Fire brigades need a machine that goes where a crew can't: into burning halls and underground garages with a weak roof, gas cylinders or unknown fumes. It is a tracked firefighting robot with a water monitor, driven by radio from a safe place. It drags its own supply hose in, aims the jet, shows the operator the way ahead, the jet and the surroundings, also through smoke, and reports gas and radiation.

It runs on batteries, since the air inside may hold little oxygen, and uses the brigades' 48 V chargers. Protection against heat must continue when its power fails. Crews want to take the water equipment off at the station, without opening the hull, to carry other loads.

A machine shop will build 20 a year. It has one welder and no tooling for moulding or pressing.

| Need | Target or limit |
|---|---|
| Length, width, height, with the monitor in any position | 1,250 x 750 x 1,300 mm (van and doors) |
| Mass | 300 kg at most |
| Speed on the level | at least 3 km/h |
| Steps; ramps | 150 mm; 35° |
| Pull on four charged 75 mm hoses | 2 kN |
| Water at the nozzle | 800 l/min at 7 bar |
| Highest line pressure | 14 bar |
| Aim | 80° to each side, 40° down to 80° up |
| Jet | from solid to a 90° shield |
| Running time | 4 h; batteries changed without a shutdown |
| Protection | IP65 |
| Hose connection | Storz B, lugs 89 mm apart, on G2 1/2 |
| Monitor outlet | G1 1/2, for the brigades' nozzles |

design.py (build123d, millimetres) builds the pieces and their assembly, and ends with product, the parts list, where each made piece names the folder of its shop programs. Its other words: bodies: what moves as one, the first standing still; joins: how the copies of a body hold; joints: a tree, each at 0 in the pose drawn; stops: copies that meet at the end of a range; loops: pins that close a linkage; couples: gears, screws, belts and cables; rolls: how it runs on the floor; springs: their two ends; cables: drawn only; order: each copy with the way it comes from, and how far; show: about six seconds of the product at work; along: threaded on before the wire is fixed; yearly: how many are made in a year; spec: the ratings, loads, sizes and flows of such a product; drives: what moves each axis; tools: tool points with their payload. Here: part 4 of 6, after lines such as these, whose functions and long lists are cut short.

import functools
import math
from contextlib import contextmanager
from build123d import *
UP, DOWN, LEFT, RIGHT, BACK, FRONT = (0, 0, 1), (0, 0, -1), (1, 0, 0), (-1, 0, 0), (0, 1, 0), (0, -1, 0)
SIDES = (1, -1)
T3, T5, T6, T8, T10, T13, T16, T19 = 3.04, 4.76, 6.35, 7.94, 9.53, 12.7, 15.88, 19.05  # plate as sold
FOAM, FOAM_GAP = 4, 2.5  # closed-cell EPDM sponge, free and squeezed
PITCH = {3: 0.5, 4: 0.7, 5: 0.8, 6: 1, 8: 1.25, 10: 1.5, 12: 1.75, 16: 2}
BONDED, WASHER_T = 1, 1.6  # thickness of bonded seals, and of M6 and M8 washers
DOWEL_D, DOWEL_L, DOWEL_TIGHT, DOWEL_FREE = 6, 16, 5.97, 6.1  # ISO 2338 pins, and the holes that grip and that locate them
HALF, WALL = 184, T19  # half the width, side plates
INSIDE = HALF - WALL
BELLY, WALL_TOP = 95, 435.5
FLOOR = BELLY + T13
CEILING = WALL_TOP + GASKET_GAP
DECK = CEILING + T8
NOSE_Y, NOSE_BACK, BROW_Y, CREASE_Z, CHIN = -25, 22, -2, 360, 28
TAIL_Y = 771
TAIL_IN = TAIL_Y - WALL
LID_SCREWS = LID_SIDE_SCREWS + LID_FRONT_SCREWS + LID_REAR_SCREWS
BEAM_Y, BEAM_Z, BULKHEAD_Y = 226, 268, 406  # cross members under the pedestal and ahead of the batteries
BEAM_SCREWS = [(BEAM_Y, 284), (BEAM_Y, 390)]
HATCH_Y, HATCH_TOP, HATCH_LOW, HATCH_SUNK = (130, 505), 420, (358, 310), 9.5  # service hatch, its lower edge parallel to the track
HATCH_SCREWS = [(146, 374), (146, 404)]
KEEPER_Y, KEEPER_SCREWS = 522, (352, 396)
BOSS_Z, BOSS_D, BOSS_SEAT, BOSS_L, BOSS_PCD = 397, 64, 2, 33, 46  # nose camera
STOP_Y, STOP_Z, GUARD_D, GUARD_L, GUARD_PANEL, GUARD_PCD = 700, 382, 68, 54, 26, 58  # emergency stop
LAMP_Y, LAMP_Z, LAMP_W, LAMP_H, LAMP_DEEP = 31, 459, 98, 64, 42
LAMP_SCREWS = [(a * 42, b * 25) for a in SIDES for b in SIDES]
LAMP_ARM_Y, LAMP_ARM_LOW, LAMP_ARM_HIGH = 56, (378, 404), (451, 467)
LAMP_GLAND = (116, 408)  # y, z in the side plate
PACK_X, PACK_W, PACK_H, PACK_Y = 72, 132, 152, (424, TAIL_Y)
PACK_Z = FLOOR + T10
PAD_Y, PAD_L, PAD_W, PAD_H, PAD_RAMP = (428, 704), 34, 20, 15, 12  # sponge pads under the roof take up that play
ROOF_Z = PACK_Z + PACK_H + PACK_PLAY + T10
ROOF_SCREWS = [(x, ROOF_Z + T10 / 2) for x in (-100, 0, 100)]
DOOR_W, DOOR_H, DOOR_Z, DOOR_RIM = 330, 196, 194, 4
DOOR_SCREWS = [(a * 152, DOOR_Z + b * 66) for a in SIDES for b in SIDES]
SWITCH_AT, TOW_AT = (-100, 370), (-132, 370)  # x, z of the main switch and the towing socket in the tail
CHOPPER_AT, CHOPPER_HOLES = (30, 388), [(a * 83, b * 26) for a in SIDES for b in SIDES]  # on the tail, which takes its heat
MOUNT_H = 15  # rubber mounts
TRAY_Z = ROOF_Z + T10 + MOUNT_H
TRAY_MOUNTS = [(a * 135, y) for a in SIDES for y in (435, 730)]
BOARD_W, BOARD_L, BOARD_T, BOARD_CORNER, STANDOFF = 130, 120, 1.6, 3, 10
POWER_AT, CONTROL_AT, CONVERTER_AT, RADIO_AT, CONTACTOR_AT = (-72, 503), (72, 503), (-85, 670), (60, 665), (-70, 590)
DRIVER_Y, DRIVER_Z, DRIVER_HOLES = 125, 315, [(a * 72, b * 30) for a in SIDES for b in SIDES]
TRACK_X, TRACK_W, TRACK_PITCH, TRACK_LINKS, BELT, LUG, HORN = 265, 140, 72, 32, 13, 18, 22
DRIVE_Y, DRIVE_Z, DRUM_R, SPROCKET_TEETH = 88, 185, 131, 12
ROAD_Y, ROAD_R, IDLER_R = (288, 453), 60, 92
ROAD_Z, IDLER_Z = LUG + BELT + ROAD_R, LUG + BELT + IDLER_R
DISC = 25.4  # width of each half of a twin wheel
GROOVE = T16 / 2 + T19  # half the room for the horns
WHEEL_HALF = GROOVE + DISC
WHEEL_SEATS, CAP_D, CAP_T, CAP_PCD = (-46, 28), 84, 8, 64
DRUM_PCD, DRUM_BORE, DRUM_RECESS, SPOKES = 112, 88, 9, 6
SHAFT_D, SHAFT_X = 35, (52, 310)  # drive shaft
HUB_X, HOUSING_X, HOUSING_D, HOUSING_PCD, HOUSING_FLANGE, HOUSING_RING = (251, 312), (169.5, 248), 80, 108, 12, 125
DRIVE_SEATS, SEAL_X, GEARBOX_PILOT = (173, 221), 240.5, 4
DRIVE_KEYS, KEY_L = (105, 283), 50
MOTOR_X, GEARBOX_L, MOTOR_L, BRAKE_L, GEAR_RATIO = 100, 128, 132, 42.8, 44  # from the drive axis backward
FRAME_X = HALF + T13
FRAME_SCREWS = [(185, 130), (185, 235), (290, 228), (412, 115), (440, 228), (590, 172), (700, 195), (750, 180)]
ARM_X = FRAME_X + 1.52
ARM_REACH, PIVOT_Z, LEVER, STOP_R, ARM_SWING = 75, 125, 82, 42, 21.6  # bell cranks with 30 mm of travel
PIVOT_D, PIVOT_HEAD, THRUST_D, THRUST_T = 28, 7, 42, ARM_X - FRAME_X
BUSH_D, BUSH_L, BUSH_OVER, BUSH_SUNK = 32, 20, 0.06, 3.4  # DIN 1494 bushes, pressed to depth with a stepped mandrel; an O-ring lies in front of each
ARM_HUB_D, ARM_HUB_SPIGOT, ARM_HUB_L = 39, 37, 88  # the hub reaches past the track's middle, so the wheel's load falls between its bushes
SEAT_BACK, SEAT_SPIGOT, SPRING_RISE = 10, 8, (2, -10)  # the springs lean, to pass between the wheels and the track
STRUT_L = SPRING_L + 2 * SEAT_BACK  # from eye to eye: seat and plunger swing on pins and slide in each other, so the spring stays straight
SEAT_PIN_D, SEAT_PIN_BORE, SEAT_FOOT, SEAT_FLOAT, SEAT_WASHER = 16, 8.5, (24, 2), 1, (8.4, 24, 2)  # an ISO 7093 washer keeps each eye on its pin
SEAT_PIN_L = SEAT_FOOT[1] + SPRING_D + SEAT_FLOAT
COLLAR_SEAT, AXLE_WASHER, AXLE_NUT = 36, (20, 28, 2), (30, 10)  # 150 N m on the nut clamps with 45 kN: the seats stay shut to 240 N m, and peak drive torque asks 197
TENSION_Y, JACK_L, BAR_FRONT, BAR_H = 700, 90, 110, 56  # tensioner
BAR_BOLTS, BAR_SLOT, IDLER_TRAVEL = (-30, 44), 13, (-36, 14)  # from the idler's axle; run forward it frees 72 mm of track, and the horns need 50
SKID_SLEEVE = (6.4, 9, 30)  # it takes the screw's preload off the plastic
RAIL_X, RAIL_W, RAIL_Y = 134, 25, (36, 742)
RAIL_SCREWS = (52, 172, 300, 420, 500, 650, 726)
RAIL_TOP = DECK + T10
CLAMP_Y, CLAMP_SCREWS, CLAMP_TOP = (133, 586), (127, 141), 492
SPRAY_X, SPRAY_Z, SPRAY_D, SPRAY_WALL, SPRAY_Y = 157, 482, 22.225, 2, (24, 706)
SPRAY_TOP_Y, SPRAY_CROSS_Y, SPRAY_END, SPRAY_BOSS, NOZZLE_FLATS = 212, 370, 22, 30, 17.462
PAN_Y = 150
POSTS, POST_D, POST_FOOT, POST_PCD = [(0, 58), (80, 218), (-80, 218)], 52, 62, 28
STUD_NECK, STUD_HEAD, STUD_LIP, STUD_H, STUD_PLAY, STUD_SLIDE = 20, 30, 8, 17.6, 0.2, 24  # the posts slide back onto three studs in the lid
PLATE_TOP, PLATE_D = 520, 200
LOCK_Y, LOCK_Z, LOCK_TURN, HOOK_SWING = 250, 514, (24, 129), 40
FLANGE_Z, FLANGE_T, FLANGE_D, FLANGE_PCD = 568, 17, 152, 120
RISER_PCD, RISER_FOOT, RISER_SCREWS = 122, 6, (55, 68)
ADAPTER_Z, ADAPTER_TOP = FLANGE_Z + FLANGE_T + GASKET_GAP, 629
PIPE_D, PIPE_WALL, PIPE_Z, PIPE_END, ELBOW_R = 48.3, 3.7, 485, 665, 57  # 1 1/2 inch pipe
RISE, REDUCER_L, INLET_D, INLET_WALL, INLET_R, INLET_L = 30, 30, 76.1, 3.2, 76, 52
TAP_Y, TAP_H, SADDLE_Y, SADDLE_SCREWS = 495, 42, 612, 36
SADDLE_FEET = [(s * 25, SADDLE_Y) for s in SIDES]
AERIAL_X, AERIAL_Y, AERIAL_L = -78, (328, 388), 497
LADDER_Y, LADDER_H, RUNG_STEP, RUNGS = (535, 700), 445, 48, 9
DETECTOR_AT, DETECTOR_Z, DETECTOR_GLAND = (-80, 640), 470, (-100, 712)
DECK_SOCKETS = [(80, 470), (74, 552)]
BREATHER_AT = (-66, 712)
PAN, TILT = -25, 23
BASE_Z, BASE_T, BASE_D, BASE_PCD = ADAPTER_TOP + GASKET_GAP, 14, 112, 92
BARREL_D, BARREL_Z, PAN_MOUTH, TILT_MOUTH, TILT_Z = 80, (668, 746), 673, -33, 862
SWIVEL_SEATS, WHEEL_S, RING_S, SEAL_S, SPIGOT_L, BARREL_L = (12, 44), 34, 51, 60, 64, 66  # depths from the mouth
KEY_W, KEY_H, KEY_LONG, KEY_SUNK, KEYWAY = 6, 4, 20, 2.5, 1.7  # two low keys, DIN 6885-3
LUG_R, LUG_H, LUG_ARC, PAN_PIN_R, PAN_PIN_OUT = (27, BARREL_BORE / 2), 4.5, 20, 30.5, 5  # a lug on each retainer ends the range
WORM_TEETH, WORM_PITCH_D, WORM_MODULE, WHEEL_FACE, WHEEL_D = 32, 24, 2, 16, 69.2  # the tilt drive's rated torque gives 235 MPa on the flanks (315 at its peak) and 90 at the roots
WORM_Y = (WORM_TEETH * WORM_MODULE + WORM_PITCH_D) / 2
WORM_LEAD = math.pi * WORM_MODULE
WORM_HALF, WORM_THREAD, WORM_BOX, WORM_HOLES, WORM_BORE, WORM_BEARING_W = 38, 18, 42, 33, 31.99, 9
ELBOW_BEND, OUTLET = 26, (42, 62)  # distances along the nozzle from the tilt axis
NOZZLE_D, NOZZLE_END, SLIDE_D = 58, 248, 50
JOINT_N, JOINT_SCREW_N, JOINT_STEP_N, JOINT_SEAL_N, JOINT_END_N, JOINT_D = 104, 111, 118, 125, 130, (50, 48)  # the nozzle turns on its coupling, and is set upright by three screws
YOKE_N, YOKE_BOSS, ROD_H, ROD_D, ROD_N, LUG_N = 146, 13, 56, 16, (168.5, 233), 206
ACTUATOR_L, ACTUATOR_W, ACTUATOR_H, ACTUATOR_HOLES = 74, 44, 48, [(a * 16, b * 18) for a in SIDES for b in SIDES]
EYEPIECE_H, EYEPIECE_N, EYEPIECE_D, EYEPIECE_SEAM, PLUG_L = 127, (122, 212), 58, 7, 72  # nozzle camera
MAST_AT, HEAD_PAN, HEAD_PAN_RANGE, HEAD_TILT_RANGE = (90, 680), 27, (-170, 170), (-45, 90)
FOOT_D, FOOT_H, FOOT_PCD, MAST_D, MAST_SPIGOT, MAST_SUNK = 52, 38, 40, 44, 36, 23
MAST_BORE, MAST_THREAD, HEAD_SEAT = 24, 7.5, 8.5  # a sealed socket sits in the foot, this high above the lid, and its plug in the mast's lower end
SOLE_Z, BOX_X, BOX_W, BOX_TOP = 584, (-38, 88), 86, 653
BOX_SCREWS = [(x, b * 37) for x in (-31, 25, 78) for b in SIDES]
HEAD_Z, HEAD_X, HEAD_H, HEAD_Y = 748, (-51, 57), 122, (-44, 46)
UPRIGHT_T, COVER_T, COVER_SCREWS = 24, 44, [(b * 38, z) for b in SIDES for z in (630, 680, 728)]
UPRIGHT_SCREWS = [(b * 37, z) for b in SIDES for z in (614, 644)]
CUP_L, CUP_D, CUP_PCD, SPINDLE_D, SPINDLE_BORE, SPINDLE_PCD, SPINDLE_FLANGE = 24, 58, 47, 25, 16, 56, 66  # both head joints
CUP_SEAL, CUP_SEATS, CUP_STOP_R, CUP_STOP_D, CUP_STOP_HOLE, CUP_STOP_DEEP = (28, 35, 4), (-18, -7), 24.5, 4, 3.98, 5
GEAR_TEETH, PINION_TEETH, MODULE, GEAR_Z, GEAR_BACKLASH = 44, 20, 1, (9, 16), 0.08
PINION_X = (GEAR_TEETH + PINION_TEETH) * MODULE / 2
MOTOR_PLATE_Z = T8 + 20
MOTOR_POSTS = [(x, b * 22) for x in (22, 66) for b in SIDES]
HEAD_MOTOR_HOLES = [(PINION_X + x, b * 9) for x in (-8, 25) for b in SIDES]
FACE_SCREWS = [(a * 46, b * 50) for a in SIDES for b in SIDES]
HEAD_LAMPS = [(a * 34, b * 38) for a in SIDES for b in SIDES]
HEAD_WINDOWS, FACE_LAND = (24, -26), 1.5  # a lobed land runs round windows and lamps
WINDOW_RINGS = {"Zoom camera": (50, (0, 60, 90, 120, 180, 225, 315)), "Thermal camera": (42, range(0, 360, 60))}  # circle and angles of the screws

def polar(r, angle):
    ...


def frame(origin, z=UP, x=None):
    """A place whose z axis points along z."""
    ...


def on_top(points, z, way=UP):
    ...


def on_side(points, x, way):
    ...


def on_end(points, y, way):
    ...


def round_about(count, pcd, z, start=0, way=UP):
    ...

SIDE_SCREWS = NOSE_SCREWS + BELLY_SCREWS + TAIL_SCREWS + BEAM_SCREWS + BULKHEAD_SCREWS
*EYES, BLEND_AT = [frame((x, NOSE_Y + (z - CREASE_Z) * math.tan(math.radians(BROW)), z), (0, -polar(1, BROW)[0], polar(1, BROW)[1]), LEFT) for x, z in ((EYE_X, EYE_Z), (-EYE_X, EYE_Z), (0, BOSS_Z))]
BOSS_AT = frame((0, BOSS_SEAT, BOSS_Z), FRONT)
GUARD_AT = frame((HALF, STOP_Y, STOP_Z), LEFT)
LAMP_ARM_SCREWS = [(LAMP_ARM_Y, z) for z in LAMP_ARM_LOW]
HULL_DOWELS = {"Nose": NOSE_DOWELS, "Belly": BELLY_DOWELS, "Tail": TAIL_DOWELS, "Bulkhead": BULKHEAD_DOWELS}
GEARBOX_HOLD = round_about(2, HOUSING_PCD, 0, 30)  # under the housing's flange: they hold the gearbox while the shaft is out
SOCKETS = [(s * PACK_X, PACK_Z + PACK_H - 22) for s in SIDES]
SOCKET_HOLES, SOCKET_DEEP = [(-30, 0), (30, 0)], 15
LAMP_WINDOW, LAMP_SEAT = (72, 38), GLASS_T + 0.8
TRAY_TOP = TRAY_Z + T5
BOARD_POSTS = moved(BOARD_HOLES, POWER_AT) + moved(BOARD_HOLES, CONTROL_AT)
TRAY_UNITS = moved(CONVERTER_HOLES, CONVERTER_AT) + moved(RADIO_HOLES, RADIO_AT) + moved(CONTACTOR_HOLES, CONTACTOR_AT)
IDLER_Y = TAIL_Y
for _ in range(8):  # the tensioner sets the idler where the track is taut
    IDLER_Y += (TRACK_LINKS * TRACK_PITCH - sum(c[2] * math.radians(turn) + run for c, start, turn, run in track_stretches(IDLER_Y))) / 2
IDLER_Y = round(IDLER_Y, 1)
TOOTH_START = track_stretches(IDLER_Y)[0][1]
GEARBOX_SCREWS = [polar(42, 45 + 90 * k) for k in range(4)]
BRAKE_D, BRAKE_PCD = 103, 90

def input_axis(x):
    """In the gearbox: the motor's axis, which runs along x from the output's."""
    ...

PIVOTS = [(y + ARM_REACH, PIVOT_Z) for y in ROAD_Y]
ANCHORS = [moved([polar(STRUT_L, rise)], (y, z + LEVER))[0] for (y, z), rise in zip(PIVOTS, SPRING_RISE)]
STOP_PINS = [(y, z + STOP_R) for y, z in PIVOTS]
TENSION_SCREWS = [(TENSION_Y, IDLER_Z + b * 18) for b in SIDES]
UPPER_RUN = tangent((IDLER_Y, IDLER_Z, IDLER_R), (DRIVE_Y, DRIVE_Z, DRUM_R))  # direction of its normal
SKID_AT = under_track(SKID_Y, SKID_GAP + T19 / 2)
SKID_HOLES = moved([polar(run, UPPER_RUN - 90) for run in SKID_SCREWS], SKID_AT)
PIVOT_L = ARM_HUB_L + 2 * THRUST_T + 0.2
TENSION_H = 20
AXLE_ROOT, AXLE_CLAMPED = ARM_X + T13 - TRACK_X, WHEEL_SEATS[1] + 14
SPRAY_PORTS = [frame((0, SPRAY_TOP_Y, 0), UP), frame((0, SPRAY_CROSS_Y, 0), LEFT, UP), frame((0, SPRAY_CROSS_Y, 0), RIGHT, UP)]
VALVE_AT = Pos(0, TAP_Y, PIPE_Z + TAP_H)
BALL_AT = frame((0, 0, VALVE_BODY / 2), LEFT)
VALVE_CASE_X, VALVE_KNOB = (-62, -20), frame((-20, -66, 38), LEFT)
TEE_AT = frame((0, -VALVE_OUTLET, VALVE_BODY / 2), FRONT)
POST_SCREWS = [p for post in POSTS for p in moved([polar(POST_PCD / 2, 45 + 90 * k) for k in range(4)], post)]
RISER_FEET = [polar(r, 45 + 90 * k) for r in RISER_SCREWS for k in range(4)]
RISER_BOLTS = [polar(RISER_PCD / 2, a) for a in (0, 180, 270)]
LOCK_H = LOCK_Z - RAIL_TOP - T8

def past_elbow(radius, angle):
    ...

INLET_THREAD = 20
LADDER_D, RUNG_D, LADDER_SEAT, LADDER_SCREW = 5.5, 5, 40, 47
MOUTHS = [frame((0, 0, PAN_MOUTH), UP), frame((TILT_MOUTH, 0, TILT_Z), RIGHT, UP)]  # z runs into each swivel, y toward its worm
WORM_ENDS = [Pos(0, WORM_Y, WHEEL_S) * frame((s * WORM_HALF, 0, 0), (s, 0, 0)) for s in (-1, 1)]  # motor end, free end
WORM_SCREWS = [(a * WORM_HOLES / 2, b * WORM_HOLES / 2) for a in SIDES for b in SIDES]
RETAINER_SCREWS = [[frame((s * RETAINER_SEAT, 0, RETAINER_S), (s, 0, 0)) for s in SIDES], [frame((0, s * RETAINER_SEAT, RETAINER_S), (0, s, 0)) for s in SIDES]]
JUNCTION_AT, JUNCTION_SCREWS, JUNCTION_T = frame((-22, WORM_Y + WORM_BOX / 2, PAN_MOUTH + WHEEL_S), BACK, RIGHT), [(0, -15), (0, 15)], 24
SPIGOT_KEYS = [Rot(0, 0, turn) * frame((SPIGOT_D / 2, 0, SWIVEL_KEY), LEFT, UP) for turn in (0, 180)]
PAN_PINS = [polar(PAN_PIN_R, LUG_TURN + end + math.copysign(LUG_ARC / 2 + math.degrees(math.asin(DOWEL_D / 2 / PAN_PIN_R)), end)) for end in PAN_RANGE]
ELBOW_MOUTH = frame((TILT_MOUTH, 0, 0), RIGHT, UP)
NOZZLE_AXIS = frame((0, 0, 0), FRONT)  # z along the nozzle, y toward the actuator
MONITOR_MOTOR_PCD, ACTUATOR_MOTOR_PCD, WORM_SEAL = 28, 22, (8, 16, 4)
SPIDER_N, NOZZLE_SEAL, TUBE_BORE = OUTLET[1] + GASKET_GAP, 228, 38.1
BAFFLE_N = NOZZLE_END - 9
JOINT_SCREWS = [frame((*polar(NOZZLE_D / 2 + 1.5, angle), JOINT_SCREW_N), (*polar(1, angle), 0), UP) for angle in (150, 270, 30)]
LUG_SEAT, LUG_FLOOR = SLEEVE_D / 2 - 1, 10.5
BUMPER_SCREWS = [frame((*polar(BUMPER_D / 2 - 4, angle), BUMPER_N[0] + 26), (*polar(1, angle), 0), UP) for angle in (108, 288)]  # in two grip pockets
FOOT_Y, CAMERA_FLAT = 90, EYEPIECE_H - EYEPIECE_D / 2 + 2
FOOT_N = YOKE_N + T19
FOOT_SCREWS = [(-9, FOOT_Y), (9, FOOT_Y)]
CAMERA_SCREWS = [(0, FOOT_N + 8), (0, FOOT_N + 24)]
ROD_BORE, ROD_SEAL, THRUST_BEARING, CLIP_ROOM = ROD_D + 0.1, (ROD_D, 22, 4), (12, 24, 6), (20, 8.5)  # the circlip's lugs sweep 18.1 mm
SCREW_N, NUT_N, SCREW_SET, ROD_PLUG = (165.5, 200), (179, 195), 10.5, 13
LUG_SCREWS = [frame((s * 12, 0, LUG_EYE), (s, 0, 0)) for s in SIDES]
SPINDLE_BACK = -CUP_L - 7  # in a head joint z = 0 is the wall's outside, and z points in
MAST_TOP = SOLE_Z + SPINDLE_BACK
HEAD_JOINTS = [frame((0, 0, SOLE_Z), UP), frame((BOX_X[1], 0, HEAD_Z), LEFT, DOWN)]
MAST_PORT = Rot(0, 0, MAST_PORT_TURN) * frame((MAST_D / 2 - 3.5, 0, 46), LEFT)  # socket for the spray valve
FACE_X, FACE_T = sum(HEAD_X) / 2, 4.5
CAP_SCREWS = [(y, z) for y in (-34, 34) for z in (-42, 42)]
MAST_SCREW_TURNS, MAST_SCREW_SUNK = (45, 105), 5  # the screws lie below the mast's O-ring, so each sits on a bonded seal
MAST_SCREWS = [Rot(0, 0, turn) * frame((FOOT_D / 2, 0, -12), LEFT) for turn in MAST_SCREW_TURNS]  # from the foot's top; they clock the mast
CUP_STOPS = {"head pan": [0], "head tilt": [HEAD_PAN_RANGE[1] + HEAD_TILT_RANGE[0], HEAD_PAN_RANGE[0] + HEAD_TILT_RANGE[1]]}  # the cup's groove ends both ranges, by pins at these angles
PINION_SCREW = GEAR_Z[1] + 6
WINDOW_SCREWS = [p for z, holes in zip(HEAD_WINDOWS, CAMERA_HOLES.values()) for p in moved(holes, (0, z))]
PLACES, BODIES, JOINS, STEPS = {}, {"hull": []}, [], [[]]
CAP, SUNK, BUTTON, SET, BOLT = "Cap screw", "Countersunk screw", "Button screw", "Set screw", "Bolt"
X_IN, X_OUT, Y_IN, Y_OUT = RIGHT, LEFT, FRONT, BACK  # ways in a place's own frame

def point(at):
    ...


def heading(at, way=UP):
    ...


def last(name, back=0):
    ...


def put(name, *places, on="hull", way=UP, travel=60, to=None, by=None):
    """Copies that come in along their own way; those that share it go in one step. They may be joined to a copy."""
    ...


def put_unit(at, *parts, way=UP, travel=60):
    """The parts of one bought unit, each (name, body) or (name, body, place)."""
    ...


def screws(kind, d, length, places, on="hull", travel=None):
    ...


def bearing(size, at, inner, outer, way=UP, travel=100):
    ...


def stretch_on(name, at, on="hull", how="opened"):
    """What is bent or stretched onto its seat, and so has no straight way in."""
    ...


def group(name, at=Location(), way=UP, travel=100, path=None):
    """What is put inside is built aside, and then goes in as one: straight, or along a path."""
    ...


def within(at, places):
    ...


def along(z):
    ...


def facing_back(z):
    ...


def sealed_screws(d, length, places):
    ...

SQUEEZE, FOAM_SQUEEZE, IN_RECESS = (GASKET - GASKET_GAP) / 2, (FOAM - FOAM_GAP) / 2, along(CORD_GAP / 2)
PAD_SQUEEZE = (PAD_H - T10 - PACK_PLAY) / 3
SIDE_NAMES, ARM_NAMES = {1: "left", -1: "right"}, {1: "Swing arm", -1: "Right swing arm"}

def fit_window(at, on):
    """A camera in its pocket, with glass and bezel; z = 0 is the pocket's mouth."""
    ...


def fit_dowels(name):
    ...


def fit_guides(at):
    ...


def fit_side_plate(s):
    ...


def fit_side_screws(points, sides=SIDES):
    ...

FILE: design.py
def fit_hull():
    """The plates are stood on the right side plate by their pins, and the left one closes them in."""
    plate_screws = [p for p in SIDE_SCREWS if p not in BEAM_SCREWS]
    fit_side_plate(-1)
    with group("belly", way=LEFT):
        put("Belly", Location())
        fit_dowels("Belly")
        fit_guides(along(FLOOR))
    with group("nose", way=LEFT, travel=360):
        put("Nose", Location())
        fit_dowels("Nose")
        put("Boss seal", BOSS_AT * IN_RECESS)
        put("Camera boss", BOSS_AT)
        screws(CAP, 4, 30, within(BOSS_AT, round_about(3, BOSS_PCD, BOSS_SEAT - NOSE_BACK, 90, DOWN)))
        fit_window(BOSS_AT * along(BOSS_L), "hull")
        put("Eye bolt", *EYES)
    with group("battery bay", way=LEFT, travel=360):
        put("Bay roof", Location())
        fit_guides(along(ROOF_Z) * Rot(0, 180, 0))
        put("Pack pad", *[Pos(s * PACK_X, y, ROOF_Z + PAD_SQUEEZE) for s in SIDES for y in PAD_Y], way=DOWN, to=last("Bay roof"), by="glue")
        with group("bulkhead", way=FRONT):
            put("Bulkhead", Location())
            fit_dowels("Bulkhead")
            sockets = on_end(SOCKETS, BULKHEAD_Y + T13 / 2, BACK)
            put("Battery socket", *sockets)
            screws(CAP, 4, 16, [at * hole for at in sockets for hole in on_top(SOCKET_HOLES, 6)])
        screws(SUNK, 4, 25, on_end(ROOF_SCREWS, BULKHEAD_Y - T13 / 2, FRONT))
        put("Tail", Location(), way=BACK)
        fit_dowels("Tail")
        screws(SUNK, 4, 30, on_end(ROOF_SCREWS, TAIL_Y, BACK))
    fit_side_screws(plate_screws, [-1])
    with group("left side", way=LEFT):
        fit_side_plate(1)
        fit_stop_button()
    fit_side_screws(plate_screws, [1])
    JOINS.extend([last(plate), last(f"{side.title()} side plate"), "glue"] for plate in HULL_DOWELS for side in SIDE_NAMES.values())
    JOINS.extend([last(plate), last("Belly"), "glue"] for plate in ("Nose", "Tail"))
    for s in SIDES:
        fit_drive(s)
    for s in SIDES:
        wall = frame((s * INSIDE, DRIVER_Y, DRIVER_Z), (-s, 0, 0))
        put("Motor controller", wall)
        screws(CAP, 5, 12, within(wall, on_top(DRIVER_HOLES, 4)))
    put("Cross beam", Location(), travel=200)
    fit_side_screws(BEAM_SCREWS)
    put("Main switch", *on_end([SWITCH_AT], TAIL_Y, BACK))
    put("Tow socket", *on_end([TOW_AT], TAIL_Y, BACK))


STOP_AT = GUARD_AT * along(GUARD_PANEL)


def fit_stop_button():
    put("Guard seal", GUARD_AT * IN_RECESS)
    put("Stop guard", GUARD_AT)
    sealed_screws(4, 30, within(GUARD_AT, round_about(4, GUARD_PCD, -WALL, 45, DOWN)))
    put_unit(STOP_AT, ("Stop button", "hull"), ("Stop mushroom", "mushroom"))
    put("Stop contacts", STOP_AT, way=DOWN)


def fit_electronics():
    put("Rubber mount", *on_top(TRAY_MOUNTS, TRAY_Z - MOUNT_H), travel=200)
    with group("tray", travel=200):
        put("Tray", along(TRAY_TOP - T5))
        put("Standoff M3x10", *on_top(BOARD_POSTS, TRAY_TOP))
        screws(CAP, 3, 8, on_top(BOARD_POSTS, TRAY_TOP - T5, DOWN))
        put("Power board", Pos(*POWER_AT, TRAY_TOP + STANDOFF))
        put("Control board", Pos(*CONTROL_AT, TRAY_TOP + STANDOFF))
        screws(CAP, 3, 6, on_top(BOARD_POSTS, TRAY_TOP + STANDOFF + BOARD_T))
        for name, at in (("Converter", CONVERTER_AT), ("Radio", RADIO_AT), ("Contactor", CONTACTOR_AT)):
            put(name, Pos(*at, TRAY_TOP))
        screws(CAP, 4, 8, on_top(TRAY_UNITS, TRAY_TOP + 4))
    screws(CAP, 4, 10, on_top(TRAY_MOUNTS, TRAY_TOP))
    chopper = frame((CHOPPER_AT[0], TAIL_IN, CHOPPER_AT[1]), FRONT)
    put("Braking chopper", chopper, travel=40)  # on heat-conducting paste
    screws(CAP, 5, 12, within(chopper, on_top(CHOPPER_HOLES, 4)))
    put("Battery pack", *[Pos(s * PACK_X, PACK_Y[0], PACK_Z) for s in SIDES], way=BACK, travel=400)
    door = frame((0, TAIL_Y, DOOR_Z), BACK)
    put("Door gasket", door * along(-FOAM_SQUEEZE))
    put("Battery door", door)
    put("Thumb screw", *on_end(DOOR_SCREWS, TAIL_Y + T13, BACK))
    put("Hatch gasket", Pos(HALF - HATCH_SUNK - FOAM_GAP - FOAM_SQUEEZE, 0, 0), way=LEFT)
    put("Hatch", Pos(HALF - HATCH_SUNK, 0, 0), way=LEFT)
    screws(SUNK, 4, 12, on_side(HATCH_SCREWS, HALF - HATCH_SUNK + T8, LEFT))
    put("Hatch keeper", Pos(HALF, KEEPER_Y, 0), way=LEFT)
    screws(SUNK, 5, 16, on_side([(KEEPER_Y, z) for z in KEEPER_SCREWS], HALF + 5, LEFT))


def drive_axis(s):
    return frame((0, DRIVE_Y, DRIVE_Z), (s, 0, 0))


def fit_drive(s):
    side, axis = SIDE_NAMES[s], drive_axis(s)
    sprocket, rotor, motor, shaft = side + " track", side + " rotor", axis * input_axis(GEARBOX_L), axis * Rot(0, 0, s * TOOTH_START)
    with group(side + " gear motor", path=[[-s * (GEARBOX_PILOT + DOWEL_L / 2), 0, 0], [0, 0, 340]]):  # in and out through the open top
        put_unit(axis, ("Gearbox", "hull"), ("Gearbox output", sprocket, shaft), ("Gearbox input", rotor, motor))
        put_unit(motor, ("Track motor", "hull"), ("Track motor rotor", rotor))
        screws(CAP, 6, 20, within(motor, on_top(GEARBOX_SCREWS, 10)), travel=MOTOR_L + 20)
        put_unit(motor * along(MOTOR_L), ("Brake", "hull"), ("Brake disc", rotor))
        screws(CAP, 5, 50, within(motor, round_about(3, BRAKE_PCD, MOTOR_L + BRAKE_L, 90)))
    screws(SUNK, 6, 30, within(axis * along(HALF), GEARBOX_HOLD))
    with group(side + " shaft", axis, travel=160):
        put("Bearing housing", axis)
        put("Housing seal", axis * along(HALF) * IN_RECESS, way=DOWN)
        bearing(6007, axis * along(DRIVE_SEATS[0]), sprocket, "hull")
        put("Housing spacer", axis * along(DRIVE_SEATS[0] + 14), travel=100)
        bearing(6007, axis * along(DRIVE_SEATS[1]), sprocket, "hull")
        put("Bore circlip", axis * along(DRIVE_SEATS[1] + 14.05), to=last("Bearing housing"), by="snap")
        put("Drive shaft", shaft, on=sprocket, travel=220)
        put("Drive circlip", shaft * along(DRIVE_SEATS[0] - 1.55), on=sprocket, way=DOWN, travel=140, to=last("Drive shaft"), by="snap")
        put("Shaft seal", axis * along(SEAL_X), travel=90, to=last("Bearing housing"), by="press")
        put("Gearbox key", shaft * frame((SHAFT_D / 2 - 6.5, 0, DRIVE_KEYS[0]), LEFT, UP), on=sprocket)
        put("Hub key", shaft * frame((SHAFT_D / 2 - 5, 0, DRIVE_KEYS[1]), LEFT, UP), on=sprocket)
    sealed_screws(8, 40, within(axis, round_about(6, HOUSING_PCD, HALF + HOUSING_FLANGE - 5)))


def fit_axle(at, plate, carrier):
    put("Axle", at, on=carrier, way=DOWN, travel=130, to=last(plate), by="press")


def fit_wheel(name, at, carrier, wheel):
    put("Axle collar", at, on=carrier, travel=120)
    put(name, at, on=wheel, travel=120)
    bearing(6204, at * along(WHEEL_SEATS[0]), carrier, wheel, travel=110)
    put("Axle sleeve", at * along(WHEEL_SEATS[0] + 14), on=carrier, travel=100)
    put("Wheel spacer", at * along(WHEEL_SEATS[0] + 14), on=wheel, travel=100)
    bearing(6204, at * along(WHEEL_SEATS[1]), carrier, wheel)
    put("Axle washer", at * along(AXLE_CLAMPED), on=carrier, travel=20)
    put("Thin nut M20x1.5", at * along(AXLE_CLAMPED + AXLE_WASHER[2]), on=carrier, travel=20)
    put("Wheel cap", at * along(WHEEL_HALF), on=wheel)
    screws(CAP, 5, 12, within(at, round_about(6, CAP_PCD, WHEEL_HALF + CAP_T - 5)), wheel)


def strut_place(s, k):
    """At the eye on the arm, with z toward the eye on the frame."""
    y, z = PIVOTS[k]
    return frame((s * (ARM_X + T13 + (SEAT_FOOT[1] + SEAT_PIN_L) / 2), y, z + LEVER), (0, *polar(1, SPRING_RISE[k])))


def fit_running_gear(s):
    side, out = SIDE_NAMES[s], (s, 0, 0)
    at = lambda x, y, z: frame((s * x, y, z), out)
    with group(side + " frame", way=out):
        put("Side frame", Pos(s * (HALF + T13 / 2), 0, 0))
        put("Stop pin", *[at(HALF, *p) for p in STOP_PINS], to=last("Side frame"), by="press")
    put("Washer M8", *on_side(FRAME_SCREWS, s * FRAME_X, out))
    screws(CAP, 8, 25, on_side(FRAME_SCREWS, s * (FRAME_X + WASHER_T), out))
    for k, pivot in enumerate(PIVOTS):
        arm = f"{side} arm {k + 1}"
        hub = at(ARM_X, *pivot)
        hub_ends = [hub * facing_back(0), hub * along(ARM_HUB_L)]
        put("Thrust washer", at(FRAME_X, *pivot))
        with group(arm, way=out):
            put(ARM_NAMES[s], Pos(s * (ARM_X + T13 / 2), *pivot), on=arm)
            put("Arm hub", hub, on=arm, to=last(ARM_NAMES[s]), by="weld")
            fit_axle(at(TRACK_X, ROAD_Y[k], ROAD_Z), ARM_NAMES[s], arm)
            put("Pivot bush", *[end * along(-BUSH_SUNK - BUSH_L) for end in hub_ends], on=arm, to=last("Arm hub"), by="press")
            put("Pivot seal", *[end * along(-BUSH_SUNK / 2) for end in hub_ends], on=arm, travel=10)
        put("Thrust washer", hub_ends[1] * along(0.2))
        put("Pivot pin", at(FRAME_X, *pivot), travel=110)
        screws(BOLT, 16, 110, [at(FRAME_X + PIVOT_L + PIVOT_HEAD, *pivot)])
    for k, (pivot, anchor) in enumerate(zip(PIVOTS, ANCHORS)):
        arm, strut = f"{side} arm {k + 1}", strut_place(s, k)
        put("Seat spacer", at(FRAME_X, *anchor))
        pins = ((at(ARM_X + T13, pivot[0], pivot[1] + LEVER), arm, 60), (at(ARM_X + T13, *anchor), "hull", 75))
        for pin, carrier, _ in pins:
            put("Seat pin", pin, on=carrier)
        with group(f"{side} strut {k + 1}", way=out):  # a spring clamp holds it at its fitted length until both pins are screwed tight
            put("Spring plunger", strut, on=f"{side} plunger {k + 1}")
            put("Wheel spring", strut * along(SEAT_BACK), travel=100)
            put("Spring seat", strut * facing_back(STRUT_L), on=f"{side} spring seat {k + 1}", way=DOWN, travel=100)
        for pin, carrier, length in pins:
            put("Seat washer", pin * along(SEAT_PIN_L), on=carrier)
            screws(CAP, 8, length, [pin * along(SEAT_PIN_L + SEAT_WASHER[2])], carrier)
    for k, y in enumerate(ROAD_Y):
        fit_wheel("Road wheel", at(TRACK_X, y, ROAD_Z), f"{side} arm {k + 1}", f"{side} road wheel {k + 1}")
    block = at(FRAME_X, TENSION_Y, IDLER_Z)
    tensioner = block * frame((0, 0, TENSION_H / 2 + 1), X_IN, Y_OUT)
    with group(side + " tensioner", way=out):
        put("Tension block", block)
        put("Nut M12", tensioner * along(10))
        screws(BOLT, 12, JACK_L, [tensioner * along(JACK_L + TENSION_Y + BAR_FRONT - IDLER_Y)])
    put("Washer M8", *on_side(TENSION_SCREWS, s * (FRAME_X + TENSION_H), out))
    screws(CAP, 8, 45, on_side(TENSION_SCREWS, s * (FRAME_X + TENSION_H + WASHER_T), out))
    bar_bolts = [(IDLER_Y + y, IDLER_Z) for y in BAR_BOLTS]
    put("Bar shim", *on_side(bar_bolts, s * FRAME_X, out))
    with group(side + " idler bar", way=out):
        put("Idler bar", Pos(s * (ARM_X + T13 / 2), IDLER_Y, IDLER_Z) * Rot(0, 90 - 90 * s, 0))
        fit_axle(at(TRACK_X, IDLER_Y, IDLER_Z), "Idler bar", "hull")
    put("Clamping washer", *on_side(bar_bolts, s * HALF, (-s, 0, 0)))
    screws(BOLT, 12, 30, on_side(bar_bolts, s * (HALF - 4), (-s, 0, 0)))
    put("Skid rail", at(FRAME_X, *SKID_AT) * Rot(0, 0, s * (UPPER_RUN - 90)))
    put("Skid sleeve", *on_side(SKID_HOLES, s * FRAME_X, out))
    put("Washer M6", *on_side(SKID_HOLES, s * (FRAME_X + SKID_SLEEVE[2]), out))
    screws(CAP, 6, 40, on_side(SKID_HOLES, s * (FRAME_X + SKID_SLEEVE[2] + WASHER_T), out))
    fit_wheel("Idler", at(TRACK_X, IDLER_Y, IDLER_Z), "hull", side + " idler")
    wheel, sprocket, web = drive_axis(s) * Rot(0, 0, s * TOOTH_START) * along(TRACK_X), side + " track", GROOVE + DISC - 9
    with group(side + " sprocket", wheel, travel=140):
        put("Sprocket hub", wheel, on=sprocket)
        put("Sprocket", wheel, on=sprocket, way=DOWN)
        put("Drum spacer", wheel * along(-GROOVE), on=sprocket, way=DOWN)
        put("Drum", wheel * along(GROOVE), wheel * facing_back(-GROOVE), on=sprocket)
        screws(BOLT, 10, 100, within(wheel, round_about(SPOKES, DRUM_PCD, web)), sprocket)
        put("Lock nut M10", *within(wheel, round_about(SPOKES, DRUM_PCD, -web, 0, DOWN)), on=sprocket)
    put("Hub washer", wheel * along(HUB_X[1] - TRACK_X), on=sprocket)
    screws(BOLT, 12, 30, [wheel * along(HUB_X[1] - TRACK_X + T6)], sprocket)
    stretch_on("Track", Pos(s * TRACK_X, 0, 0), how="wound")  # endless: it is levered over the wheels with the idler run forward


def lamp_place(s):
    return frame((s * (HALF + T10 + LAMP_W / 2), LAMP_Y, LAMP_Z), FRONT, (s, 0, 0))


def fit_lamp(s):
    lamp, out = lamp_place(s), (s, 0, 0)
    with group(SIDE_NAMES[s] + " lamp", way=UP, travel=140):
        put("Lamp housing", lamp)
        put("Lamp unit", lamp, to=last("Lamp housing"), by="glue")  # heat-conducting adhesive
        put("Lamp gasket", lamp * along(-LAMP_SEAT - 0.1))
        put("Lamp glass", lamp)
        put("Lamp grille", lamp)
        screws(BUTTON, 3, 10, within(lamp, on_top(LAMP_SCREWS, T3)))
        put("Small gland", lamp * facing_back(-LAMP_DEEP))
        put("Lamp arm", Pos(s * (HALF + T10 / 2), LAMP_ARM_Y, 0) * Rot(0, 0, 90 - 90 * s), way=X_IN)
        screws(SUNK, 5, 16, on_side([(LAMP_ARM_Y, z) for z in LAMP_ARM_HIGH], s * HALF, (-s, 0, 0)))
    screws(CAP, 6, 20, on_side(LAMP_ARM_SCREWS, s * (HALF + T10), out))
    put("Small gland", *on_side([LAMP_GLAND], s * HALF, out))


def fit_lid():
    """All that has a lead into the hull is on the lid before it closes: their pigtails are plugged in while it stands on edge, and the rest plugs in from outside."""
    put("Lid gasket", along(WALL_TOP - SQUEEZE))
    with group("lid"):
        put("Lid", along(DECK))
        put("Deck stud", *on_top(POSTS, DECK))
        sealed_screws(10, 25, on_top(POSTS, CEILING, DOWN))
        put("Pipe saddle", SADDLE_AT)
        sealed_screws(5, 20, on_top(SADDLE_FEET, CEILING, DOWN))
        put("Deck socket", *on_top(DECK_SOCKETS, DECK))
        put("Foot seal", Pos(*MAST_AT, DECK) * IN_RECESS)
        put("Mast foot", Pos(*MAST_AT, DECK))
        sealed_screws(5, 16, within(Pos(*MAST_AT), round_about(4, FOOT_PCD, CEILING, 45, DOWN)))
        put("Head socket", HEAD_SOCKET)
        put("Post seal", Pos(*DETECTOR_AT, DECK) * IN_RECESS)
        with group("detector"):
            put("Detector post", Pos(*DETECTOR_AT, DECK))
            put("Gas detector", Pos(*DETECTOR_AT, DETECTOR_Z))
        screws(CAP, 8, 20, on_top([DETECTOR_AT], CEILING, DOWN))
        put("Small gland", Pos(*DETECTOR_GLAND, DECK))
        put("Breather", Pos(*BREATHER_AT, DECK))
        put("Aerial", *[Pos(AERIAL_X, y, DECK) for y in AERIAL_Y])
    screws(SUNK, 4, 16, on_top(LID_SCREWS, DECK))
    put("Rail", *[Pos(s * RAIL_X, 0, DECK) for s in SIDES])
    screws(SUNK, 5, 16, on_top([(s * RAIL_X, y) for s in SIDES for y in RAIL_SCREWS], RAIL_TOP))


def fit_spray_pipe(s):
    pipe, inner = Pos(s * SPRAY_X, 0, SPRAY_Z), 1 + (s > 0)
    ends = within(pipe, [frame((0, SPRAY_Y[0], 0), FRONT), frame((0, SPRAY_Y[1], 0), BACK)])
    ports = within(pipe, SPRAY_PORTS)
    with group(SIDE_NAMES[s] + " spray pipe"):
        put("Spray pipe", pipe)
        put("Pipe end", *ends, to=last("Spray pipe"), by="weld")
        put("Spray boss", *ports, to=last("Spray pipe"), by="weld")
        for y, way in zip(CLAMP_Y, (FRONT, BACK)):
            put("Pipe clamp", pipe * Pos(0, y, 0) * Rot(0, 0, 90 - 90 * s), way=(0, s * way[1], 0), travel=180, to=last("Spray pipe"), by="clamp")
        put("Spray nozzle", *[at * along(SPRAY_END) for at in ends], *[at * along(SPRAY_BOSS) for k, at in enumerate(ports) if k != inner])
        put("Hose elbow", ports[inner] * along(SPRAY_BOSS))
    screws(CAP, 5, 45, on_top([(s * x, y) for x in CLAMP_SCREWS for y in CLAMP_Y], CLAMP_TOP))


RISING_AT = frame((0, PIPE_END, PIPE_Z), BACK, UP)
REDUCER_AT = RISING_AT * past_elbow(ELBOW_R, RISE)
INLET_AT = REDUCER_AT * along(REDUCER_L) * Rot(0, 0, 180)
SOCKET_AT = INLET_AT * past_elbow(INLET_R, 2 * RISE)
PEDESTAL = Pos(0, PAN_Y, 0)
SADDLE_AT = Pos(0, SADDLE_Y, PIPE_Z)

def fit_water_main():
    """The pedestal with its pipe is a module: it is lowered ahead of its studs, pushed home, and locked by two hooks."""
    with group("pedestal", path=[[0, -STUD_SLIDE, 0], [0, 0, 200]]):
        before = None
        for name, at, way in (("Pipe flange", PEDESTAL * along(FLANGE_Z), UP), ("Riser elbow", frame((0, PAN_Y, PIPE_Z + ELBOW_R), DOWN, BACK), UP), ("Main pipe", along(PIPE_Z), BACK),
                              ("Rising elbow", RISING_AT, UP), ("Reducer", REDUCER_AT, UP), ("Inlet elbow", INLET_AT, UP), ("Inlet socket", SOCKET_AT, UP)):
            put(name, at, way=way, to=before, by="weld")
            before = last(name)
        put("Tap boss", Pos(0, TAP_Y, PIPE_Z), to=last("Main pipe"), by="weld")
        put_unit(VALVE_AT, ("Spray valve", "hull"), ("Spray valve ball", "spray valve", VALVE_AT * BALL_AT))
        put("Spray valve knob", VALVE_AT * VALVE_KNOB)
        put("Hose tee", VALVE_AT * TEE_AT)
        put("Inlet strainer", SOCKET_AT * along(INLET_L), travel=80)
        put("Storz coupling", SOCKET_AT * along(INLET_L - INLET_THREAD))
        put("Flange gasket", PEDESTAL * along(FLANGE_Z + FLANGE_T - SQUEEZE))
        put("Adapter", PEDESTAL * along(ADAPTER_Z))
        screws(BOLT, 12, 35, within(PEDESTAL, round_about(4, FLANGE_PCD, FLANGE_Z, 45, DOWN)))
        with group("pedestal plate", way=DOWN, travel=140):
            put("Pedestal plate", PEDESTAL * along(PLATE_TOP))
            put("Riser", PEDESTAL * along(PLATE_TOP))
            screws(SUNK, 4, 14, within(PEDESTAL, on_top(RISER_FEET, PLATE_TOP + RISER_FOOT)))
        screws(CAP, 8, 70, within(PEDESTAL, on_top(RISER_BOLTS, PLATE_TOP - T10, DOWN)))
        put("Post", *on_top(POSTS, DECK), way=DOWN)
        screws(SUNK, 5, 20, on_top(POST_SCREWS, PLATE_TOP))
    put("Saddle cap", SADDLE_AT)
    put("Thumb screw", *on_top([(s * SADDLE_SCREWS, SADDLE_Y) for s in SIDES], PIPE_Z + 9), travel=22)
    for s, side in SIDE_NAMES.items():
        fit_hook(s)
        fit_spray_pipe(s)
        stretch_on(f"{side.title()} feed hose", Location(), how="threaded")  # pushed onto the barbs and crimped
        JOINS.extend([last(f"{side.title()} feed hose"), last(fitting), "crimp"] for fitting in ("Hose tee", "Hose elbow"))
        fit_lock(s)


def fit_hook(s):
    toward = (s * (POSTS[1][0] - RAIL_X), POSTS[1][1] - LOCK_Y, 0)
    hook = frame((s * RAIL_X, LOCK_Y, RAIL_TOP + T8 * (s > 0)), (0, 0, -s), toward)  # the left one lies on its back
    put("Lock strap", hook, way=(0, 0, -s), travel=120)
    STEPS[-1][-1]["turn"] = {"at": point(hook), "axis": heading(hook), "angle": HOOK_SWING}


def fit_lock(s):
    """The spindle is screwed home before it gets its grip. A sixth of a turn frees the hook, which then swings back clear of the post."""
    spindle = Pos(s * RAIL_X, LOCK_Y, RAIL_TOP + T8) * Rot(0, 0, LOCK_TURN[s < 0])
    with group(SIDE_NAMES[s] + " lock"):
        put("Lock spindle", spindle)
        put("Lock pin", spindle * frame((0, 0, LOCK_H), X_OUT), way=DOWN)
    put("Lock grip", spindle * frame((10, 0, LOCK_H), X_OUT))


def fit_guard():
    feet = on_top([(-RAIL_X, y) for y in LADDER_Y], RAIL_TOP)
    put("Guard foot", *feet)
    with group("guard"):
        put("Guard post", *[at * along(LADDER_SEAT) for at in feet])
        for k in range(RUNGS):
            put("Guard rung", frame((-RAIL_X - (LADDER_D + RUNG_D) / 2, LADDER_Y[0] - 4, RAIL_TOP + LADDER_H - k * RUNG_STEP), BACK), way=X_IN)
            JOINS.extend([last("Guard rung"), last("Guard post", back), "weld"] for back in (0, 1))
    screws(SET, 4, 5, [at * frame((LADDER_D / 2 + 5, 0, LADDER_SCREW), X_OUT) for at in feet])


MONITOR = PEDESTAL * Rot(0, 0, PAN)
TILTED = MONITOR * along(TILT_Z) * Rot(-TILT, 0, 0)
NOZZLE = TILTED * NOZZLE_AXIS


def worm_place(mouth, wheel_turn):
    """The worm, turned so that its thread lies between the teeth of a wheel that is turned so far."""
    return mouth * Pos(0, WORM_Y, WHEEL_S) * frame((0, 0, 0), X_OUT, Y_OUT) * Rot(0, 0, WORM_TEETH * (wheel_turn - 90) + 180)


WORMS = {"pan": worm_place(MONITOR * MOUTHS[0], -PAN), "tilt": worm_place(MONITOR * MOUTHS[1], TILT)}


def fit_spigot(spigot, at, retainer, on, outside):
    """What a swivel's spigot carries; at is the mouth."""
    stretch_on("Dirt seal", at * along(2.3), on)
    put("Retainer", retainer, on=outside, travel=70)
    bearing(4510, at * along(SWIVEL_SEATS[0]), on, outside)
    put("Swivel key", *[at * key * along(-KEY_SUNK) for key in SPIGOT_KEYS], on=on, travel=20)
    put("Worm wheel", at * along(WHEEL_S), on=on)
    bearing(6809, at * along(SWIVEL_SEATS[1]), on, outside)
    put("Snap ring", at * along(RING_S + 0.05), on=on, to=spigot, by="snap")
    stretch_on("Pressure seal", at * along(SEAL_S), on)


def fit_worm(axis, mouth):
    """The wheel is in its barrel. The worm is screwed into its throat, the bearings follow from both ends, and the motor plugs in by its key."""
    worm, at, (motor_end, free_end) = axis + " worm", WORMS[axis], within(mouth, WORM_ENDS)
    put("Worm", at, on=worm, travel=80)
    STEPS[-1][-1].update(lead=round(WORM_LEAD, 4), at=point(at))
    bearing(7002, at * along(-WORM_HALF), worm, "pan", DOWN, 30)
    bearing(7002, at * along(WORM_HALF - WORM_BEARING_W), worm, "pan", travel=40)
    with group(axis + " motor", motor_end, travel=30):
        put_unit(motor_end * facing_back(T5), (f"{axis.title()} motor", "pan"), (f"{axis.title()} motor shaft", worm, at * along(-WORM_HALF - T5)))
        put("Motor flange", motor_end, on="pan", way=DOWN)
        screws(SUNK, 3, 10, within(motor_end, round_about(4, MONITOR_MOTOR_PCD, 0, 0, DOWN)), "pan")
    put("Worm cap", free_end, on="pan")
    put("Worm seal", free_end * along(T8 - WORM_SEAL[2]), on="pan", to=last("Worm cap"), by="press")
    screws(CAP, 3, 10, within(motor_end, on_top(WORM_SCREWS, T5)), "pan", 180)
    screws(CAP, 3, 14, within(free_end, on_top(WORM_SCREWS, T8)), "pan")
    for back in (0, 1):
        JOINS.extend([[last("Bearing 7002 inner ring", back), last("Worm"), "press"], [last("Bearing 7002 outer ring", back), last("Monitor body"), "press"]])
    if axis == "pan":
        knob = at * along(WORM_HALF + T8 + 0.5)
        put("Override knob", knob, on=worm)
        screws(SET, 4, 5, [knob * frame((9, 0, 4.5), X_OUT)], worm)


def fit_monitor():
    pan_mouth, tilt_mouth = within(MONITOR, MOUTHS)
    put("Base gasket", PEDESTAL * along(ADAPTER_TOP - SQUEEZE))
    put("Monitor base", PEDESTAL * along(BASE_Z))
    put("Dowel 6x16", *within(PEDESTAL, on_top(PAN_PINS, BARREL_Z[0] - 1 + PAN_PIN_OUT - DOWEL_L)), to=last("Monitor base"), by="press")
    put("Washer M10", *within(PEDESTAL, round_about(4, BASE_PCD, BASE_Z + BASE_T, 45)))
    screws(CAP, 10, 30, within(PEDESTAL, round_about(4, BASE_PCD, BASE_Z + BASE_T + 2, 45)))
    fit_spigot(last("Monitor base"), PEDESTAL * MOUTHS[0], pan_mouth, "hull", "pan")
    with group("monitor body", pan_mouth, UP, 80):
        put("Monitor body", MONITOR, on="pan")
        with group("outlet", tilt_mouth, DOWN, 80):
            put("Outlet elbow", TILTED, on="tilt")
            fit_spigot(last("Outlet elbow"), TILTED * ELBOW_MOUTH, tilt_mouth * Rot(0, 0, 90), "tilt", "pan")
        screws(CAP, 5, 12, within(tilt_mouth, RETAINER_SCREWS[1]), "pan")
        fit_worm("tilt", tilt_mouth)
    screws(CAP, 5, 12, within(pan_mouth, RETAINER_SCREWS[0]), "pan")
    fit_worm("pan", pan_mouth)
    put("Junction box", MONITOR * JUNCTION_AT, on="pan")
    screws(CAP, 4, 30, within(MONITOR * JUNCTION_AT, on_top(JUNCTION_SCREWS, JUNCTION_T - 1)), "pan")


ACTUATOR = NOZZLE * Pos(0, ROD_H, YOKE_N)


def fit_nozzle():
    with group("coupling", NOZZLE):
        put("Nozzle coupling", NOZZLE, on="tilt")
        with group("stem", NOZZLE, DOWN, 220):
            put("Baffle stem", NOZZLE, on="tilt")
            put("Spider", NOZZLE * along(SPIDER_N), on="tilt", way=DOWN)
            put("Lock nut M8", NOZZLE * facing_back(SPIDER_N), on="tilt")
        put("Nozzle gasket", NOZZLE * along(OUTLET[1] - SQUEEZE), on="tilt", way=DOWN)
        stretch_on("Coupling seal", NOZZLE * along(JOINT_SEAL_N), "tilt")
    with group("nozzle", NOZZLE, travel=160):
        put("Nozzle barrel", NOZZLE, on="tilt")
        with group("actuator", NOZZLE, travel=200):
            yoke = NOZZLE * along(YOKE_N)
            put("Yoke", yoke, on="tilt")
            with group("pattern motor", NOZZLE, DOWN):
                put_unit(ACTUATOR * along(-T5), ("Pattern motor", "tilt"), ("Pattern motor shaft", "lead screw"))
                put("Actuator plate", ACTUATOR, on="tilt")
                screws(SUNK, 3, 10, within(ACTUATOR, round_about(4, ACTUATOR_MOTOR_PCD + 2, 0)), "tilt")
                put("Lead screw", ACTUATOR, on="lead screw")
                screws(SET, 3, 3, [ACTUATOR * frame((5.5, 0, SCREW_SET), X_OUT)], "lead screw")
                bearing(6901, ACTUATOR, "lead screw", "tilt")
                put("Screw circlip", ACTUATOR * along(THRUST_BEARING[2] + 0.05), on="lead screw", to=last("Lead screw"), by="snap")
            put("Actuator housing", ACTUATOR * along(-T5), on="tilt", way=DOWN, travel=90)
            screws(CAP, 3, 25, within(ACTUATOR, on_top(ACTUATOR_HOLES, T19 - 4)), "tilt")
            put("Gland", ACTUATOR * facing_back(-T5 - ACTUATOR_L), on="tilt")
            put("Rod seal", ACTUATOR * along(T19 + YOKE_BOSS - ROD_SEAL[2]), on="tilt", to=last("Yoke"), by="press")
            with group("nozzle camera", NOZZLE, Y_OUT):
                camera = NOZZLE * Pos(0, EYEPIECE_H, 0)
                put("Camera housing", camera, on="tilt")
                fit_window(camera * along(EYEPIECE_N[1]), "tilt")
                put_unit(camera * facing_back(EYEPIECE_N[0]), ("Camera socket", "tilt"), ("Camera plug", "tilt"))
                put("Camera foot", NOZZLE * Pos(0, CAMERA_FLAT, FOOT_N), on="tilt", way=Y_IN)
                screws(CAP, 4, 25, within(NOZZLE, on_end(CAMERA_SCREWS, FOOT_Y - 7, Y_IN)), "tilt")
            screws(CAP, 4, 30, within(yoke, on_top(FOOT_SCREWS, 0, DOWN)), "tilt")
        screws(SET, 6, 8, [yoke * frame((0, -SLIDE_D / 2 - 7.96, T19 / 2), Y_IN)], "tilt")
        stretch_on("Sleeve seal", NOZZLE * along(NOZZLE_SEAL), "tilt")
        lug = NOZZLE * frame((0, LUG_SEAT, LUG_N), Y_OUT)
        with group("sleeve", NOZZLE):
            put("Pattern sleeve", NOZZLE, on="sleeve")
            put("Sleeve lug", lug, on="sleeve")
            screws(CAP, 4, 16, [lug * along(LUG_FLOOR)], "sleeve", 50)
            put("Bumper", NOZZLE, on="sleeve")
            screws(BUTTON, 3, 8, within(NOZZLE, BUMPER_SCREWS), "sleeve")
        screws(SET, 5, 8, [NOZZLE * frame((0, -LUG_SEAT, LUG_N), Y_IN)], "sleeve")
        put("Actuator rod", NOZZLE * Pos(0, ROD_H, 0), on="sleeve", travel=120)
        screws(SET, 4, 4, [lug * at * along(-0.02) for at in LUG_SCREWS], "sleeve")
        screws(SET, 10, 10, [NOZZLE * Pos(0, ROD_H, ROD_N[1])], "sleeve")
    screws(SET, 6, 8, [NOZZLE * at * along(0.46) for at in JOINT_SCREWS], "tilt")
    put("Baffle", NOZZLE * along(BAFFLE_N), on="tilt")


MAST = Pos(*MAST_AT, 0)
HEAD = MAST * Rot(0, 0, HEAD_PAN)
HEAD_TILTED = HEAD * along(HEAD_Z)
HEAD_SOCKET, HEAD_PLUG = MAST * along(DECK + HEAD_SEAT), MAST * facing_back(DECK + FOOT_H - MAST_SUNK)
PINION_AT = Pos(PINION_X, 0, 0)


def fit_head_joint(name, joint, gear_turn, inner, outer):
    """The wall is there; the spindle comes through its bearings, and the motor meshes with the gear on it."""
    spindle, motor = joint * Rot(0, 0, gear_turn), name + " pinion"
    put("Standoff M3x20", *within(joint, on_top(MOTOR_POSTS, T8)), on=outer, travel=70)
    screws(SUNK, 3, 12, within(joint, on_top(MOTOR_POSTS, 0, DOWN)), outer)
    with group(name + " cup", joint, DOWN):
        put("Bearing cup", joint, on=outer)
        put("Cup seal", joint * facing_back(CUP_SEAL[2] - CUP_L), on=outer, to=last("Bearing cup"), by="press")
        bearing(6805, joint * along(CUP_SEATS[0]), inner, outer)
        put("Cup spacer", joint * along(CUP_SEATS[0] + 7), on=outer)
        put("Spindle spacer", joint * along(CUP_SEATS[0] + 7), on=inner)
        bearing(6805, joint * along(CUP_SEATS[1]), inner, outer)
    screws(SUNK, 4, 16, within(joint, round_about(4, CUP_PCD, T8, 45)), outer)
    with group(name + " spindle", spindle, DOWN):
        put("Spindle", spindle, on=inner)
        put("Dowel 4x10", *within(spindle, on_top([polar(CUP_STOP_R, angle) for angle in CUP_STOPS[name]], SPINDLE_BACK + 0.2)), on=inner, to=last("Spindle"), by="press")
    put("Head gear", spindle, on=inner, to=last("Spindle"), by="press")
    pinion = joint * PINION_AT * Rot(0, 0, 180 + 180 / PINION_TEETH - gear_turn * GEAR_TEETH / PINION_TEETH)
    with group(name + " motor", joint):
        put_unit(joint * PINION_AT * along(MOTOR_PLATE_Z + T3), ("Head motor", outer), ("Head motor shaft", motor, pinion * along(MOTOR_PLATE_Z + T3)))
        put("Head motor plate", joint * along(MOTOR_PLATE_Z), on=outer, way=DOWN)
        screws(CAP, 3, 6, within(joint, on_top(HEAD_MOTOR_HOLES, MOTOR_PLATE_Z, DOWN)), outer)
        put("Head pinion", pinion, on=motor, way=DOWN)
        screws(SET, 3, 5, [pinion * frame((7.5, 0, PINION_SCREW), X_OUT)], motor)
    screws(CAP, 3, 8, within(joint, on_top(MOTOR_POSTS, MOTOR_PLATE_Z + T3)), outer)


def fit_head():
    """The plug in the mast's lower end meets the foot's socket as the head is lowered; its insert is turned beforehand so that the keys agree with the mast's screws."""
    (pan_joint, tilt_joint), out = within(HEAD, HEAD_JOINTS), BOX_X[1] + UPRIGHT_T
    with group("camera head"):
        put("Head sole", HEAD * along(SOLE_Z), on="turret")
        fit_head_joint("head pan", pan_joint, -HEAD_PAN, "hull", "turret")
        put("Mast", MAST * along(DECK + FOOT_H), way=DOWN)
        screws(CAP, 4, 12, within(MAST, round_about(4, SPINDLE_PCD, MAST_TOP - 6, 45, DOWN)))
        put("Head base", HEAD, on="turret", travel=80)
        screws(SUNK, 4, 16, within(HEAD, on_top(BOX_SCREWS, SOLE_Z, DOWN)), "turret", 140)
        stretch_on("Mast seal", MAST * along(DECK + FOOT_H - 5))
        put("Mast socket", MAST * along(DECK + FOOT_H) * MAST_PORT)
        put("Head plug", HEAD_PLUG)
        with group("upright", HEAD, X_OUT):
            put("Head upright", HEAD, on="turret")
            fit_head_joint("head tilt", tilt_joint, 0, "head", "turret")
            put("Head housing", HEAD_TILTED, on="head", way=X_IN)
            screws(CAP, 4, 14, within(tilt_joint, round_about(4, SPINDLE_PCD, SPINDLE_BACK - 8, 45, DOWN)), "head")
        screws(CAP, 4, 30, within(HEAD, on_side(UPRIGHT_SCREWS, out - 5, X_OUT)), "turret")
        put("Upright cover", HEAD, on="turret", way=X_OUT)
        screws(CAP, 3, 16, within(HEAD, on_side(COVER_SCREWS, out + 10, X_OUT)), "turret")
        put("Head cap", HEAD_TILTED * Pos(HEAD_X[0], 0, 0), on="head", way=X_IN)
        screws(SUNK, 3, 16, within(HEAD_TILTED, on_side(CAP_SCREWS, HEAD_X[0] - T8, X_IN)), "head")
        face = HEAD_TILTED * frame((FACE_X, HEAD_Y[0], 0), FRONT)
        with group("face", face):
            put("Head face", face, on="head")
            for name, z in zip(WINDOW_RINGS, HEAD_WINDOWS):
                put("Camera glass" if z > 0 else "Germanium window", face * Pos(0, z, 0), on="head", way=DOWN, to=last("Head face"), by="glue")  # silicone
                put(name, face * Pos(0, z, 0), on="head", way=DOWN)
            screws(BUTTON, 3, 12, within(face, on_top(WINDOW_SCREWS, FACE_T + FACE_LAND)), "head")
            put("Head lamp", *within(face, on_top(HEAD_LAMPS, FACE_T + FACE_LAND)), on="head")
        screws(BUTTON, 3, 10, within(face, on_top(FACE_SCREWS, FACE_T)), "head")
    sealed_screws(5, 10, [MAST * along(DECK + FOOT_H) * at * along(-MAST_SCREW_SUNK) for at in MAST_SCREWS])


def fit_robot():
    fit_hull()
    fit_electronics()
    for s in SIDES:
        fit_running_gear(s)
        fit_lamp(s)
    fit_lid()
    fit_water_main()
    fit_head()
    fit_guard()
    fit_monitor()
    fit_nozzle()


fit_robot()


# ================================================================ what the pieces are
ALU, CAST_ALU, STEEL, C45, STAINLESS, RUBBER = "aluminium 6061-T6", "aluminium A356", "structural steel S355", "steel C45", "stainless steel 304", "rubber EPDM"
RED, BLACK, GREY, SLATE, ANODISED = "#860a10 paint", "#141416 paint", "#a9adb0 paint", "#39434f paint", "#141416 anodised"
PIECES = {}


def made(material, finish, *names):
    PIECES.update({name: {"folder": name.lower().replace(" ", "_"), "material": material, "finish": finish} for name in names})


def bought(what, material, finish, grams, *names, **more):
    """Grams: one figure for each name."""
    for name, mass in zip(names, grams if isinstance(grams, tuple) else (grams,) * len(names)):
        PIECES[name] = {"bought": what, "material": material, "finish": finish, **({"grams": mass} if mass else {}), **more}


def threads(name, male, d, depth, places, pitch=None):
    """Each runs from its place along -z."""
    PIECES[name].setdefault("threads", []).extend({"male": male, "d": d, "pitch": pitch or PITCH[d], "from": point(at), "to": point(at * along(-depth))} for at in places)


made(ALU, RED, "Left side plate", "Right side plate", "Nose", "Belly", "Tail", "Lid", "Hatch", "Hatch keeper", "Battery door", "Camera boss", "Stop guard", "Mast foot")
made(ALU, "aluminium", "Cross beam", "Bulkhead", "Bay roof", "Tray", "Housing spacer", "Wheel spacer", "Cup spacer", "Spindle spacer", "Head motor plate")
made(ALU, ANODISED, "Retainer", "Bezel", "Lamp arm", "Lamp housing", "Lamp grille", "Bearing housing", "Drum spacer", "Wheel cap", "Seat spacer",
     "Rail", "Pipe clamp", "Riser", "Lock strap", "Lock grip", "Pipe saddle", "Saddle cap", "Detector post", "Override knob",
     "Yoke", "Actuator plate", "Actuator housing", "Sleeve lug", "Camera foot", "Camera housing",
     "Mast", "Bearing cup", "Head sole", "Head base", "Head upright", "Upright cover", "Head housing", "Head cap", "Head face")
made(ALU, "#141416 hard anodised", "Road wheel", "Idler", "Drum", "Monitor base", "Nozzle coupling", "Nozzle barrel", "Baffle", "Pattern sleeve", "Spring seat", "Spring plunger")
made(ALU, GREY, "Motor flange", "Worm cap")
made(CAST_ALU, GREY, "Monitor body", "Outlet elbow")
made(STEEL, BLACK, "Side frame", *ARM_NAMES.values(), "Arm hub", "Idler bar", "Tension block", "Hub washer", "Post", "Pedestal plate")
made(C45, BLACK, "Sprocket", "Sprocket hub")
made(C45, "zinc steel", "Drive shaft", "Axle collar", "Axle sleeve")
made("alloy steel 42CrMo4", "zinc steel", "Axle", "Lock spindle", "Lock pin")
made(C45, "steel", "Head pinion")
made("stainless steel 420", "stainless steel", "Worm")
made(STAINLESS, "stainless steel", "Spray pipe", "Pipe end", "Spray boss", "Tap boss", "Main pipe", "Pipe flange", "Inlet socket", "Guard post", "Guard rung",
     "Spider", "Baffle stem", "Lead screw", "Bar shim", "Pivot pin", "Seat pin", "Spindle", "Deck stud")
made(STAINLESS, BLACK, "Adapter")
made(STAINLESS, SLATE, "Reducer")
made("phosphor bronze", "bronze", "Thrust washer")
made("brass C360", "brass", "Head gear")
made("brass C360", "#141416 nickel", "Actuator rod")
made("acetal (POM)", "black plastic", "Battery guide", "Skid rail")
made("PA12", "black plastic", "Bumper")
made("foam", "black rubber", "Door gasket", "Hatch gasket", "Pack pad")
made(RUBBER, "black rubber", "Lid gasket", "Window gasket", "Lamp gasket", "Flange gasket", "Base gasket", "Nozzle gasket")
made("spring steel", BLACK, "Wheel spring")
made("FR4", "green plastic", "Power board", "Control board")

STANDARDS = {CAP: "ISO4762", SUNK: "ISO10642", BUTTON: "ISO7380", SET: "ISO4026", BOLT: "ISO4017", "Nut": "ISO4032", "Thin nut": "ISO4035", "Lock nut": "ISO7040", "Washer": "ISO7089", "Dowel": "ISO2338"}
PIECES.update({name: {"bought": f"{STANDARDS[kind]} {size}", "finish": "stainless steel"} for name in PLACES for kind, _, size in [name.rpartition(" ")] if kind in STANDARDS})
PIECES.update({f"Bearing {size} {ring_name} ring": {"bought": f"BEARING {size}"} for size in (6204, 6805, 6901) for ring_name in ("inner", "outer")})
PIECES.update({name: {"bought": "ORING " + size} for name, size in (("Dirt seal", "47x2"), ("Pressure seal", "42x2"), ("Sleeve seal", "47x2"), ("Coupling seal", "45x2"), ("Mast seal", "33x2"), ("Pivot seal", "28x2.5"))})
